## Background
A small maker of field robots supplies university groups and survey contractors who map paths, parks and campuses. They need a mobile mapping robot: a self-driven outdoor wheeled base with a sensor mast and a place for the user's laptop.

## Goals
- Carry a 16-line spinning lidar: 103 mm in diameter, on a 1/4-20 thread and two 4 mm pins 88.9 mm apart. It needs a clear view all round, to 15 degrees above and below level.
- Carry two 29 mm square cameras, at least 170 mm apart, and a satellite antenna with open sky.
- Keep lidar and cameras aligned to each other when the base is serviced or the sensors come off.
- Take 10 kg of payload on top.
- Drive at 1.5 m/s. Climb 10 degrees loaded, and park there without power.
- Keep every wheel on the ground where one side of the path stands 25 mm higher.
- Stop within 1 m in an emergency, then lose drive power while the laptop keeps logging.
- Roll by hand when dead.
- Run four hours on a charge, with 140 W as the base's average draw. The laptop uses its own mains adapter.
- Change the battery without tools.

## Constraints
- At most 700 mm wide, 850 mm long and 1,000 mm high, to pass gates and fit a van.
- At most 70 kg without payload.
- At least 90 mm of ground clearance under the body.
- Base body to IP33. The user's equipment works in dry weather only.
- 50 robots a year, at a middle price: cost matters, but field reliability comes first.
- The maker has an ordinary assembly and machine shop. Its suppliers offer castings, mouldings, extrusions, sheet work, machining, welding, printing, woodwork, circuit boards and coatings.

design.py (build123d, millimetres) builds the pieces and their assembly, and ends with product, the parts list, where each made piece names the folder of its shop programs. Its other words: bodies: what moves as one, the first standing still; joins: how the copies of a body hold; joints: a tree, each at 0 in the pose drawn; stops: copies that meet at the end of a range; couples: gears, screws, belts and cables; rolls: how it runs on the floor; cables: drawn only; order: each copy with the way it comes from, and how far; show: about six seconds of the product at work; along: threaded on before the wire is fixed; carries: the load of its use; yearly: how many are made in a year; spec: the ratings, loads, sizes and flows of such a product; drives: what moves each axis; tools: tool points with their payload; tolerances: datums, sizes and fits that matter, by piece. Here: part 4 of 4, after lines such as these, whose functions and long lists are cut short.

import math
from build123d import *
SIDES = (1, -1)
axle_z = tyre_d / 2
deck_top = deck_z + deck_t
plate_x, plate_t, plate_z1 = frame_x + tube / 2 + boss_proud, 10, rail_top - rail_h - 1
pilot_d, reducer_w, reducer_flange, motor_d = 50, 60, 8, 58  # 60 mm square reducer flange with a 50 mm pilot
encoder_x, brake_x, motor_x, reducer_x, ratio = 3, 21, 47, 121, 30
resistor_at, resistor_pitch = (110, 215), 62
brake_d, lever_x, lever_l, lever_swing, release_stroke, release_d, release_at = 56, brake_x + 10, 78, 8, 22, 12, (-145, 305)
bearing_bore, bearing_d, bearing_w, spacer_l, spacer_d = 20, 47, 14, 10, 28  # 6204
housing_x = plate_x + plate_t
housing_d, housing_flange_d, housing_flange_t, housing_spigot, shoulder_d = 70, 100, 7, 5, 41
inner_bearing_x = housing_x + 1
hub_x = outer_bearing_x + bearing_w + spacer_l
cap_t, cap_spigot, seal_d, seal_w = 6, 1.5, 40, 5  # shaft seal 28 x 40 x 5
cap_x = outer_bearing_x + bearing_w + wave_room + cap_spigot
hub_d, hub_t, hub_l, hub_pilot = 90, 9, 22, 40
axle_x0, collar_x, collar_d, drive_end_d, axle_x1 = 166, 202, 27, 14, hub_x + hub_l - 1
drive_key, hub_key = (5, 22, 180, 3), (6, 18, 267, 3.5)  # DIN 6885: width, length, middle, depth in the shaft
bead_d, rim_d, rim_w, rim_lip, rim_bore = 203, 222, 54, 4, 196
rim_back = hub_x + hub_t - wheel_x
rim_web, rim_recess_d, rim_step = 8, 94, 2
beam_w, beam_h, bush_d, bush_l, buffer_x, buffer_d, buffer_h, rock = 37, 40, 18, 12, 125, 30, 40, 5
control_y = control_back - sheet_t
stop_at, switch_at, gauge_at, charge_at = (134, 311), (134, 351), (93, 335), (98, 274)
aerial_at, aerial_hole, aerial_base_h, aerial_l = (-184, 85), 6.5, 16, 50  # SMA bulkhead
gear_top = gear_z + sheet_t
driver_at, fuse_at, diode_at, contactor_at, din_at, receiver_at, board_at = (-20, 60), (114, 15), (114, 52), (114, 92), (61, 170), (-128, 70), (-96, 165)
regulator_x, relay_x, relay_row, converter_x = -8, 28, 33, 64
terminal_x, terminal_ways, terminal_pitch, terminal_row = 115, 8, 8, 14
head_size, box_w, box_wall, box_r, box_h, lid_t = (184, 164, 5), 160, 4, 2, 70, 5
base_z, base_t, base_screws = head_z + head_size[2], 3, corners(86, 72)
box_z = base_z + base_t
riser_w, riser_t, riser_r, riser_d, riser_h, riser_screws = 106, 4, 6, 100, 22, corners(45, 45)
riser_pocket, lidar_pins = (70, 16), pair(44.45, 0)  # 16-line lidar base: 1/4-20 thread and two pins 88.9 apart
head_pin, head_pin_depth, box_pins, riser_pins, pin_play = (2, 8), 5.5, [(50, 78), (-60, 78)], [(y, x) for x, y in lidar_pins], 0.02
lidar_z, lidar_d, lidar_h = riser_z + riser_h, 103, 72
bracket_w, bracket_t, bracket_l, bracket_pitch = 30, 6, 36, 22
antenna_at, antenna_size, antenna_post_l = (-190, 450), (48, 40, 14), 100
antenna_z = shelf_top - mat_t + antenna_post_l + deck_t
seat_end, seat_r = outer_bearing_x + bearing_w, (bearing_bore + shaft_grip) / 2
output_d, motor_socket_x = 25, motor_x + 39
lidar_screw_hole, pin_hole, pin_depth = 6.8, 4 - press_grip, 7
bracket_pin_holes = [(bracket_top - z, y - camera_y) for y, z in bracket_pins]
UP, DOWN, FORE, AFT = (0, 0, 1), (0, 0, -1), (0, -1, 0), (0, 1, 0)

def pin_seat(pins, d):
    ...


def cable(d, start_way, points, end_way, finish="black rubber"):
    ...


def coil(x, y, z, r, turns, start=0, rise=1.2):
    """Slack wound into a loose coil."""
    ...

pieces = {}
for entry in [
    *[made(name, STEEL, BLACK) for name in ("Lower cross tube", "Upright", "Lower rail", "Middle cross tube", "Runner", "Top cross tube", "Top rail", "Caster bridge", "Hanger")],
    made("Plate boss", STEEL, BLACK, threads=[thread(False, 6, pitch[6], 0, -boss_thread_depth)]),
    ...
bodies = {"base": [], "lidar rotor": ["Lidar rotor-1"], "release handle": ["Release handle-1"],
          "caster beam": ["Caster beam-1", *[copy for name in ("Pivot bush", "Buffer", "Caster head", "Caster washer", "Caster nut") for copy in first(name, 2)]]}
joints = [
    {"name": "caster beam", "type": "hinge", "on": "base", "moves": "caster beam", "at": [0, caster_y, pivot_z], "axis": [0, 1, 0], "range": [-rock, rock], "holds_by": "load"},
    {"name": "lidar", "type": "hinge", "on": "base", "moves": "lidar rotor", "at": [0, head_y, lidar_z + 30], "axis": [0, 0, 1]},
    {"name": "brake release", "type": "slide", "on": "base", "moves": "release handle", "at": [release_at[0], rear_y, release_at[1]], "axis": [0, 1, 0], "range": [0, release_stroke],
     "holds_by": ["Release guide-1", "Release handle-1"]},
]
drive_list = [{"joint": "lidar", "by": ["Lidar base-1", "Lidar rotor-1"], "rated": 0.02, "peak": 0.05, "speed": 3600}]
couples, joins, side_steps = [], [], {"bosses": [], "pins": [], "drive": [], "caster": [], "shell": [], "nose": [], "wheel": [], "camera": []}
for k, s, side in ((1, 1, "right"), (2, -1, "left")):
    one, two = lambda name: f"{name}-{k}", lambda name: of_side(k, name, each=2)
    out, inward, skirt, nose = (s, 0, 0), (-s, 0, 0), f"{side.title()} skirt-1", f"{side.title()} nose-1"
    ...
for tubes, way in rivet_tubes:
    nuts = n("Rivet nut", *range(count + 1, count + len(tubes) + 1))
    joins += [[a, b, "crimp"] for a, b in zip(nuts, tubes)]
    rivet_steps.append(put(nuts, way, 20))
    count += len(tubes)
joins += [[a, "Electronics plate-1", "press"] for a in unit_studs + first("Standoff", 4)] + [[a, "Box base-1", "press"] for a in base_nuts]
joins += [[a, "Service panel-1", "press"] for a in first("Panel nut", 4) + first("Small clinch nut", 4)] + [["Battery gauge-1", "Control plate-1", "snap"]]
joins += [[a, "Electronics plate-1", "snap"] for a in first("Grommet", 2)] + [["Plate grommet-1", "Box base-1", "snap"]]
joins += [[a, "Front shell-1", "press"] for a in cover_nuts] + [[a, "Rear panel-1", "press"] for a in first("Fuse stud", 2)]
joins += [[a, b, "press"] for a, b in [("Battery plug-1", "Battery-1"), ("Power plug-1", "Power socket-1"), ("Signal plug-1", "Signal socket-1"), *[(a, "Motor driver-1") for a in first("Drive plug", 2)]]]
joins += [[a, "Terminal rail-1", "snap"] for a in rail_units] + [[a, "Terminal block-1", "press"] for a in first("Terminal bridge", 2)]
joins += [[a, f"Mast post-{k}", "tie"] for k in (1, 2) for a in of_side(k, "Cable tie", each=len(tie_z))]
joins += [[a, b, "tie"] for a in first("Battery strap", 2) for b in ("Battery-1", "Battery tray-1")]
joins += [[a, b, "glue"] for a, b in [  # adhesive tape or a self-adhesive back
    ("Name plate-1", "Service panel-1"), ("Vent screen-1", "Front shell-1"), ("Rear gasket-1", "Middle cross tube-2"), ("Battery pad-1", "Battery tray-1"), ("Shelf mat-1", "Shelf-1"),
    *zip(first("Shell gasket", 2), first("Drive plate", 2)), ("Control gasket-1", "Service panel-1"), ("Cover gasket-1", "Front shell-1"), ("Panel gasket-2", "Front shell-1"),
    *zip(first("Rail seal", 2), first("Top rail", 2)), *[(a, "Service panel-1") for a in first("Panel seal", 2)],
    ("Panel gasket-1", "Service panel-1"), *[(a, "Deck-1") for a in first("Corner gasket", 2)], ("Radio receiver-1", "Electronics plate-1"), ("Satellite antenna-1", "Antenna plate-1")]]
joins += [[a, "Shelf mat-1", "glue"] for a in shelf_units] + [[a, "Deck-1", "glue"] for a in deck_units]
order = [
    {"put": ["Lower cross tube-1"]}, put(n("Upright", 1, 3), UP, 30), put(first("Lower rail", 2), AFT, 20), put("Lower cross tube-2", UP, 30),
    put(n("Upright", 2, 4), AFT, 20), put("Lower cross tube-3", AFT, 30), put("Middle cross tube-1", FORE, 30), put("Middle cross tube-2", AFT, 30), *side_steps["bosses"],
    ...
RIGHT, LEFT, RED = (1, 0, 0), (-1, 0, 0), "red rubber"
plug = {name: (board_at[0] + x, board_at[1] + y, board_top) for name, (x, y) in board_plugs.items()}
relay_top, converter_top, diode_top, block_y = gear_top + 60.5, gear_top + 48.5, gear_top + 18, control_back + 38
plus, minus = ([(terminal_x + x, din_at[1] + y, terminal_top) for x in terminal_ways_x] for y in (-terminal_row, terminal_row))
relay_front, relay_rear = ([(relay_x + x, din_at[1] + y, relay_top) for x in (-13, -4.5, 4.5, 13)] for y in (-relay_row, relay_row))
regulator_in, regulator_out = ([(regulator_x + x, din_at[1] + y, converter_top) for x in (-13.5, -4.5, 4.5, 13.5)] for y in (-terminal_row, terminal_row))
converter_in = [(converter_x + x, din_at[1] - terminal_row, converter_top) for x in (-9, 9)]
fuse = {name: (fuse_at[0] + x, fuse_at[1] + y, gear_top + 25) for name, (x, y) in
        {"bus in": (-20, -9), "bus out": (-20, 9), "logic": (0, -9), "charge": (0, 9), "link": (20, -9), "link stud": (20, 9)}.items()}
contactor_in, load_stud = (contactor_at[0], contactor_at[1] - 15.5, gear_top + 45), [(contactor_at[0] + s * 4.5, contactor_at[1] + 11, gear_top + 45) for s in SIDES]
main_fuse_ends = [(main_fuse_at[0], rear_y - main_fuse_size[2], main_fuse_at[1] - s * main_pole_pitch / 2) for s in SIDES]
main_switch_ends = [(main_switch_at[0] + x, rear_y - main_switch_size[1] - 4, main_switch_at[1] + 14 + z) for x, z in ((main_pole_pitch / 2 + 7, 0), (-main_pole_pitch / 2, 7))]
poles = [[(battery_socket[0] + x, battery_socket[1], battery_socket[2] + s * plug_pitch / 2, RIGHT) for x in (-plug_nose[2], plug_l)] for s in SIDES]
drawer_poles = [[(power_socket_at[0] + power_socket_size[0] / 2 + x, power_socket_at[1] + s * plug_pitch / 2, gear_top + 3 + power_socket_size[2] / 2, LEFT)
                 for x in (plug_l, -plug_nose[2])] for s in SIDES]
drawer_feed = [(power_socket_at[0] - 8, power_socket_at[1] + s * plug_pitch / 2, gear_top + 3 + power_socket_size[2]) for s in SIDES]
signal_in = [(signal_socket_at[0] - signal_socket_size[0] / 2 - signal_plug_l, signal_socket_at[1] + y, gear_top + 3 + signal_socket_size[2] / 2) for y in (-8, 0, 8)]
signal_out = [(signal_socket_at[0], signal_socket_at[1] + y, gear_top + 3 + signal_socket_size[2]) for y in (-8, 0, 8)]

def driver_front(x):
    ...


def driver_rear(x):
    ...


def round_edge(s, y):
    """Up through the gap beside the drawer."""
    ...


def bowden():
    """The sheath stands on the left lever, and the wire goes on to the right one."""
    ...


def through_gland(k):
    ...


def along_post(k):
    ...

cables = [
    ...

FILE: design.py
    cable(7, UP, [(-motor_socket_x, 0, axle_z + 39), (-107, 2, 235), (-164, 8, 250), *round_edge(-1, 10), (-159, 14, 334), (-99, 18, 352), driver_front(-46)], DOWN),  # left motor
    cable(4, UP, [(encoder_x + 9, 0, axle_z + 22), (21, 18, 224), (69, 40, 249), (155, 40, 251), *round_edge(1, 38), (153, 36, 333), (46, 26, 349), driver_front(30)], DOWN, "grey rubber"),  # right encoder
    cable(4, UP, [(-encoder_x - 9, 0, axle_z + 22), (-21, 19, 225), (-69, 40, 249), (-155, 40, 251), *round_edge(-1, 38), (-153, 37, 331), (-86, 28, 348), driver_front(-30)], DOWN, "grey rubber"),  # left encoder
    cable(3.5, FORE, [(plate_x - 10, resistor_at[0] - 25, resistor_at[1]), (185, 60, 237), *round_edge(1, 58), (156, 56, 340), (36, 35, 351), driver_front(14)], DOWN, "white plastic"),  # right brake resistor
    cable(3.5, FORE, [(10 - plate_x, resistor_at[0] - 25, resistor_at[1]), (-185, 60, 237), *round_edge(-1, 58), (-157, 50, 340), (-75, 35, 351), driver_front(-14)], DOWN, "white plastic"),  # left brake resistor
    cable(3, UP, [(motor_x - 5, 0, axle_z + brake_d / 2), (37, -12, 223), (1, -22, 237), (-149, -22, 246), *round_edge(-1, -20), (-161, -24, 306), (-125, -27, 288), signal_in[0]], RIGHT),  # right brake
    cable(3, UP, [(5 - motor_x, 0, axle_z + brake_d / 2), (-59, -7, 221), (-155, -12, 249), *round_edge(-1, -10), (-161, -14, 305), (-125, -18, 288), signal_in[1]], RIGHT),  # left brake
    cable(3, RIGHT, [(release_at[0] + 6, 210, release_at[1]), (-122, 186, 312), (-164, 146, 317), (-192, 80, 306), (-173, 20, 299), (-130, -7, 286), signal_in[2]], RIGHT, "yellow rubber"),  # release switch
    *bowden(),
    cable(3, UP, [signal_out[0], (-88, -11, 315), (-109, 40, 308), (-94, 110, 312), plug["right brake"]], DOWN),  # signal socket to the right brake's switch
    cable(3, UP, [signal_out[1], (-88, -5, 310), (-111, 41, 302), (-99, 112, 307), plug["left brake"]], DOWN),  # signal socket to the left brake's switch
    cable(3, UP, [signal_out[2], (-81, 6, 318), (-84, 60, 324), (-40, 150, 346), (-1, 191, 355), relay_rear[0]], DOWN, "yellow rubber"),  # signal socket to safety relay
    cable(5.5, RIGHT, [*poles[0], (122, 219, 188), (165, 197, 217), *round_edge(1, 178), (171, 187, 311), main_fuse_ends[0]], AFT, RED),  # battery to main fuse
    cable(5.5, FORE, [main_fuse_ends[1], (149, 203, 343, (-1, -1, 0)), main_switch_ends[0]], LEFT, RED),  # main fuse to main switch
    cable(5.5, UP, [main_switch_ends[1], (113, 198, 379), (165, 191, 383), (191, 149, 374), (193, 26, 357), (171, -13, 320), (124, -14, 291), *drawer_poles[0]], LEFT, RED),  # main switch to power plug
    cable(5.5, RIGHT, [*poles[1], (130, 221, 168), (174, 208, 207), *round_edge(1, 204), (189, 169, 341), (194, 60, 351), (184, -11, 326), (140, -29, 296), *drawer_poles[1]], LEFT),  # battery return
    cable(5.5, UP, [drawer_feed[0], (42, -7, 325), (77, 2, 326), fuse["bus in"]], DOWN, RED),  # power socket to the fuses' bus
    cable(5.5, UP, [drawer_feed[1], (34, -11, 327), (59, 35, 333), (86, 109, 347), (128, 164, 349), minus[7]], DOWN),  # power socket to the minus row
    cable(5.5, UP, [fuse["bus out"], (102, 39, 321), contactor_in], AFT, RED),  # bus to contactor
    cable(5.5, LEFT, [load_stud[1], (79, 102, 326), (47, 101, 327), driver_rear(52)], DOWN, RED),  # contactor to driver
    cable(5.5, RIGHT, [load_stud[0], (145, 85, 323), (143, 44, 325), fuse["link stud"]], DOWN, RED),  # contactor to link fuse
    cable(5.5, UP, [driver_rear(38), (40, 112, 350), (105, 165, 360), minus[6]], DOWN),  # driver return
    cable(2.5, UP, [fuse["link"], (115, 9, 323), (59, 48, 323), (-81, 76, 320), (-123, 119, 310), plug["link"]], DOWN, RED),  # link fuse to the board's precharge
    cable(3, UP, [fuse["logic"], (97, 4, 327), (46, -2, 343), (50, -30, 364), (103, -14, 362), (132, -17, 355), (switch_at[0] + 8, block_y, switch_at[1])], FORE, RED),  # logic fuse to power switch

    cable(3, AFT, [(switch_at[0] - 8, block_y, switch_at[1]), (109, -23, 351), (59, -28, 349), (45, -5, 337), (73, 32, 328), (121, 112, 338), (138, 144, 332), plus[7]], DOWN, RED),  # power switch to the plus row
    cable(2.5, UP, [plus[0], (75, 156, 340), converter_in[0]], DOWN, RED),  # payload converter's supply
    cable(2.5, UP, [minus[0], (81, 174, 337), converter_in[1]], DOWN),  # payload converter's return
    cable(2.5, UP, [plus[1], (76, 151, 348), (10, 152, 352), regulator_in[0]], DOWN, RED),  # control converter's supply
    cable(2.5, UP, [minus[1], (78, 176, 347), (23, 162, 347), regulator_in[3]], DOWN),  # control converter's return
    cable(2.5, UP, [regulator_out[2], (16, 193, 353), relay_rear[3]], DOWN, RED),  # 24 V to the safety relay
    cable(2.5, UP, [regulator_out[3], (16, 191, 348), relay_rear[2]], DOWN),  # safety relay's return
    cable(2.5, UP, [regulator_out[1], (-45, 185, 343), (plug["supply"][0] - 1.3, *plug["supply"][1:])], DOWN, RED),  # 24 V to the board
    cable(2.5, UP, [regulator_out[0], (-48, 205, 334), (plug["supply"][0] + 1.3, *plug["supply"][1:])], DOWN),  # board's return
    cable(2.5, UP, [plus[3], (91, 135, 344), (53, 68, 331), (38, 37, 324), (-2, -3, 331), (15, -29, 341), (78, -42, 334), (gauge_at[0], control_y + 16, gauge_at[1] - 2)], FORE, RED),  # gauge
    cable(2.5, UP, [minus[3], (92, 140, 351), (52, 67, 334), (38, 41, 330), (-12, 1, 334), (9, -38, 338), (77, -43, 338), (gauge_at[0], control_y + 16, gauge_at[1] + 2)], FORE),  # gauge's return
    cable(2.5, UP, [plus[4], (98, 134, 334), (35, 114, 326), driver_rear(24)], DOWN, RED),  # driver's logic supply
    cable(5, AFT, [(stop_at[0], block_y, stop_at[1]), (112, -16, 315), (58, -31, 326), (-4, -29, 343), (-28, 12, 337),
                  (-19, 67, 340), (9, 115, 359), relay_front[1]], DOWN, "yellow rubber"),  # stop button to safety relay
    cable(3, UP, [(receiver_at[0] + 6, receiver_at[1] + 14, gear_top + 15), (-97, 102, 337), (-8, 191, 364), relay_rear[1]], DOWN, "yellow rubber"),  # radio's stop contacts to safety relay
    cable(4, UP, [relay_front[2], (9, 107, 355), driver_rear(10)], DOWN, "yellow rubber"),  # quick stop and safe torque off
    cable(3, UP, [relay_front[3], (60, 116, 349), (72, 102, 308), (contactor_at[0] - 20, contactor_at[1], gear_top + 20)], RIGHT, "yellow rubber"),  # mirror contact
    cable(4, UP, [relay_front[0], (-12, 131, 355), (-81, 126, 330), plug["stop"]], DOWN, "yellow rubber"),  # coils' feed and reset
    cable(3, LEFT, [(contactor_at[0] - 20, contactor_at[1], gear_top + 32), (64, 100, 308), (0, 116, 313), (-70, 122, 315), plug["contactor"]], DOWN),  # contactor coil
    cable(4, UP, [driver_rear(-4), (-36, 134, 328), plug["CAN"]], DOWN, "grey rubber"),  # CAN
    cable(3, AFT, [(receiver_at[0], receiver_at[1] + 23.5, gear_top + 8), (-142, 128, 300), (-145, 157, 304), plug["radio"]], DOWN),  # radio receiver
    cable(2, UP, [(receiver_at[0] - 6, receiver_at[1] - 14, gear_top + 15), (-132, 62, 310), *coil(-146, 84, 322, 22, 2.25, 0), (-171, 103, 342), (-182, 90, 366), (*aerial_at, deck_top - 9)], UP),  # aerial
    cable(3.5, AFT, [(charge_at[0] + 4, control_y + 14, charge_at[1]), (90, -43, 290), (39, -43, 313), (4, -20, 313),
                  (35, 9, 311), (78, 32, 315), (diode_at[0] - 10, diode_at[1], diode_top)], DOWN, RED),  # charge socket to its diode
    cable(3.5, UP, [(diode_at[0] + 10, diode_at[1] + 8, diode_top), (122, 53, 311), (117, 34, 314), fuse["charge"]], DOWN, RED),  # charge diode to its fuse
    cable(3.5, AFT, [(charge_at[0] - 4, control_y + 14, charge_at[1]), (79, -45, 289), (30, -47, 307), (-8, -18, 304), (43, 12, 298),
                  (68, 45, 300), (75, 119, 327), (111, 163, 344), minus[5]], DOWN),  # charge return
    cable(2.5, UP, [(diode_at[0] - 10, diode_at[1] + 8, diode_top), (70, 65, 321), (-80, 82, 321), (-133, 131, 313), plug["charger"]], DOWN),  # charger sense
    cable(4, UP, [plug["host"], (-130, 184, 319), *coil(-98, 150, 338, 34, 1.75, 180), (-121, 185, 357), *through_gland(0),
                  (-135, 140, 480), (-130, 120, 575), (-90, 210, 600), (-40, 260, 587)], RIGHT),  # controller to USB hub
    cable(4, UP, [(converter_x, din_at[1] + terminal_row, converter_top), (36, 169, 368), (-30, 99, 362), (-99, 50, 362, LEFT), (-141, 100, 364, AFT), (-113, 168, 362), *through_gland(1),
                  (-85, 185, 440), (-62, 200, 424), (-60, 230, 412)], AFT),  # 12 V to the lidar interface box
    cable(6, (2, 1, 0), [(55.5, 30, lidar_z + 9), (72, 62, 820), (68, 98, 795), (66, 110, 745), (56, 62, 670), *along_post(0), (40, 5, 480), (10, 80, 445), (-30, 170, 412), (-40, 230, 412)], AFT),  # lidar
    cable(5, RIGHT, [(-5, 270, 410), *coil(90, 215, 399, 48, 2, 180), (70, 130, 470), (20, 115, 560), (-40, 160, 605), (-150, 300, 600), (-170, 370, 588), (-145, 395, 586)], RIGHT),  # Ethernet
    cable(4.5, AFT, [(96, 2, 777), (104, 70, 765), (100, 112, 715), (75, 112, 640), (55, 15, 565), (60, 40, 510, AFT), (85, 110, 575), (96, 195, 612), (72, 244, 587)], AFT),  # right camera
    cable(4.5, AFT, [(-96, 2, 777), (-100, 80, 755), (-62, 70, 680), *along_post(1), (-62, 20, 485, AFT), (-70, 115, 560), (-30, 190, 603), (-20, 244, 587)], AFT),  # left camera
    *[cable(3, AFT, [(s * 96, -4, 766), (s * 108, 50, 745), (s * 100, 92, 705), (s * 20 - 25, 78, 674), (-45 + 4 * s, 51, 705, UP), (-45 + 4 * s, 51, 735, UP), (-20, 54, 758), (5 + 5 * s, 54, box_z + 18)], DOWN) for s in SIDES],  # camera triggers
    *[cable(3.5, UP, [(x, y, z), (-22, 38 + k, 765 + k), (-45 + k, 43, 735, DOWN), (-45 + k, 43, 700, DOWN), (k, 10, 650), (k, 60, 615), (k, 190, 612), (5 + 3 * k, 244, 587)], AFT)
      for x, y, z, k in ((0, 12, box_z + 23, -3), (20, 42, box_z + 18, 3))],  # inertial unit and trigger unit
    cable(3, LEFT, [(antenna_at[0] - antenna_size[0] / 2, antenna_at[1], antenna_z + 7), (-252, 435, 650), (-262, 395, 590), (-264, 340, 510), (-264, 280, 430), (-262, 205, 399, FORE), (-260, 120, 399), (-262, 40, 398), (-272, -25, 398), (-225, -66, 401), (-172, -45, 398), (-175, -5, 403)], AFT),  # satellite antenna
    cable(3.5, AFT, [(-175, 35, 403), *coil(-190, 110, 398, 45, 1.5, 0), (-190, 70, 470), (-150, 120, 570), (-100, 220, 600), (-40, 276, 587)], RIGHT, "#27345e rubber"),  # satellite receiver
    cable(4, RIGHT, [(80, 268, 587), (125, 290, 590), (165, 335, 588), (170, 375, 586), (145, 392, 586)], LEFT),  # USB hub to laptop
    cable(3.5, AFT, [(187, 303, 640), (172, 326, 622), (135, 308, 604), (112, 268, 592), (80, 256, 587)], LEFT),  # 12 V from the power unit to the USB hub
    cable(6, RIGHT, [(169, 29, 408), (197, 57, 414, AFT), (169, 85, 424, LEFT), (80, 74, 428), (10, 72, 416, LEFT), (-20, 104, 404, AFT), (12, 135, 404, RIGHT), (35, 135, 404)], RIGHT, "white plastic"),  # cord of the power strip
    cable(6, AFT, [(205, 303, 652), (235, 380, 648), (285, 455, 600), (312, 470, 525), (258, 455, 418), (190, 400, 402), (185, 230, 399), (150, 148, 402), (85, 135, 404)], LEFT),  # its extension from the power unit
    cable(5, UP, [(18, 29, 427), (18, 60, 465), (70, 260, 440), *coil(165, 460, 412, 42, 1.5, 0), (165, 416, 428, RIGHT), (207, 460, 440, AFT), (203, 545, 490), (205, 555, 560), (205, 505, 598), (205, 448, 593)], FORE),  # power strip to laptop adapter
    cable(3, FORE, [(195, 352, 592), (178, 335, 598), (160, 360, 600), (165, 405, 590), (145, 420, 586)], LEFT),  # adapter to laptop
]

product = {
    "name": "Outdoor mobile mapping robot",
    "yearly": 50,
    "pieces": pieces,
    "bodies": bodies,
    "joins": joins,
    "joints": joints,
    "stops": [{"joint": "caster beam", "at": -s * rock, "between": [f"Buffer-{k}", "Caster bridge-1"]} for k, s in ((1, 1), (2, -1))],
    "couples": couples,
    "drives": drive_list,
    "tools": [{"on": "Deck-1", "at": [0, 425, deck_top], "payload_kg": 10}],
    "rolls": {"along": [0, -1, 0], "wheels": [["right wheel", "Tyre-1"], ["left wheel", "Tyre-2"], ["right caster wheel", "Caster tyre-1"], ["left caster wheel", "Caster tyre-2"]]},
    "carries": [{"on": ["Deck-1"], "newtons": 100}],
    "tolerances": {
        "Drive plate": {"general": "ISO 2768-mK", "datums": [[60, 60, plate_t]], "features": [{"at": [0, 0, plate_t / 2], "d": pilot_d, "size": "H7"}]},
        "Bearing housing": {"general": "ISO 2768-mK", "datums": [[housing_flange_d / 2 - 2, 10, housing_x], [pilot_d / 2, 0, housing_x - 2]],
                            "features": [{"at": [0, 0, inner_bearing_x + 5], "d": bearing_d, "size": "H7", "position": 0.05, "ra": 0.8}, {"at": [pilot_d / 2, 0, housing_x - 2], "size": "js7"},
                                         {"at": [(shoulder_d + bearing_d) / 4, 0, inner_bearing_x], "place": 0.04}, {"at": [housing_d / 2 - 2, 0, cap_x], "place": 0.04}]},
        "Seal cap": {"general": "ISO 2768-mK", "datums": [[housing_d / 2 - 2, 0, cap_x]],
                     "features": [{"at": [bearing_d / 2, 0, cap_x - 1], "size": "js9"}, {"at": [0, 0, cap_x + cap_t - 2], "d": seal_d, "size": "H8"},
                                  {"at": [seal_d / 2, 0, cap_x - cap_spigot], "place": 0.04}]},
        "Axle spacer": {"general": "ISO 2768-mK", "datums": [[spacer_d / 2 - 2, 0, 0]], "features": [{"at": [spacer_d / 2 - 2, 0, spacer_l], "place": 0.03}]},
        "Axle": {"general": "ISO 2768-mK", "datums": [[collar_d / 2 - 2, 0, inner_bearing_x], [-seat_r, 0, inner_bearing_x + 5]],
                 "features": [{"at": [-seat_r, 0, inner_bearing_x + 5], "size": "js6", "ra": 0.8},
                              {"at": [-drive_end_d / 2, 0, drive_key[2]], "size": "js7", "position": 0.03}, {"at": [-bearing_bore / 2, 0, hub_key[2]], "size": "js7"}]},
        "Hub": {"general": "ISO 2768-mK", "datums": [[hub_d / 2 - 2, 0, hub_x + hub_t]],
                "features": [{"at": [-bearing_bore / 2, 0, hub_x + hub_t], "size": "H7"}, {"at": [hub_pilot / 2, 0, hub_x + hub_t + 5], "size": "js8"}]},
        "Rim": {"general": "ISO 2768-mK", "datums": [[hub_pilot / 2 + 5, 0, rim_back]],
                "features": [{"at": [0, 0, rim_back + rim_web / 2], "d": hub_pilot, "size": "H8"}, {"at": [rim_bore / 2, 0, rim_back + rim_step / 2], "size": "js8"},
                             {"at": [(rim_bore + bead_d) / 4, 0, rim_back + rim_step], "place": 0.05}]},
        "Rim barrel": {"general": "ISO 2768-mK", "datums": [[0, rim_bore / 2 - 3, rim_back]],
                       "features": [{"at": [0, 0, rim_back + rim_step / 2], "d": rim_bore, "size": "H8"}, {"at": [(rim_bore + bead_d) / 4, 0, rim_back + rim_step], "place": 0.05}]},
        "Caster beam": {"general": "ISO 2768-mK", "datums": [[60, 0, -beam_h / 2]], "features": [{"at": [0, 0, 0], "d": bush_d, "size": "H7", "ra": 1.6}]},
        "Lidar riser": {"general": "ISO 2768-mK", "datums": [[0, riser_d / 2 - 5, riser_h]],
                        "features": [*[{"at": [x, y, riser_h - 3], "d": pin_hole, "size": "H7", "position": 0.03} for x, y in lidar_pins], pin_seat(riser_pins, 4)]},
        "Box lid": {"general": "ISO 2768-mK", "datums": [[0, box_w / 2 - 2, 0]], "features": [pin_seat(box_pins, head_pin[0])]},
        "Box base": {"general": "ISO 2768-mK", "datums": [[0, box_w / 2 - 2, base_t]], "features": [pin_seat(box_pins, head_pin[0])]},
        "Camera bracket": {"general": "ISO 2768-mK", "datums": [[bracket_w / 2, 0, 0]], "features": [pin_seat(bracket_pin_holes, head_pin[0])]},
    },
    "cables": cables,
    "order": order,
    "show": [
        {"move": {"roll": 700, "lidar": 1440}, "seconds": 2.5},
        {"move": {"roll": 600, "right swivel": 180, "left swivel": 180, "lidar": 2160}, "seconds": 1},
        {"move": {"roll": 0, "lidar": 3600}, "seconds": 2.5},
        {"move": {"roll": 100, "right swivel": 360, "left swivel": 360, "lidar": 4320}, "seconds": 1},
    ],
    # IP33 holds for the base's body alone; the laptop, power unit and power strip are for dry weather
    "spec": {"grams": 55000, "size": [578, 745, 892], "volts": 25.6, "watts": 140, "run_hours": 4, "ip": 33, "use": "outdoor"},
}
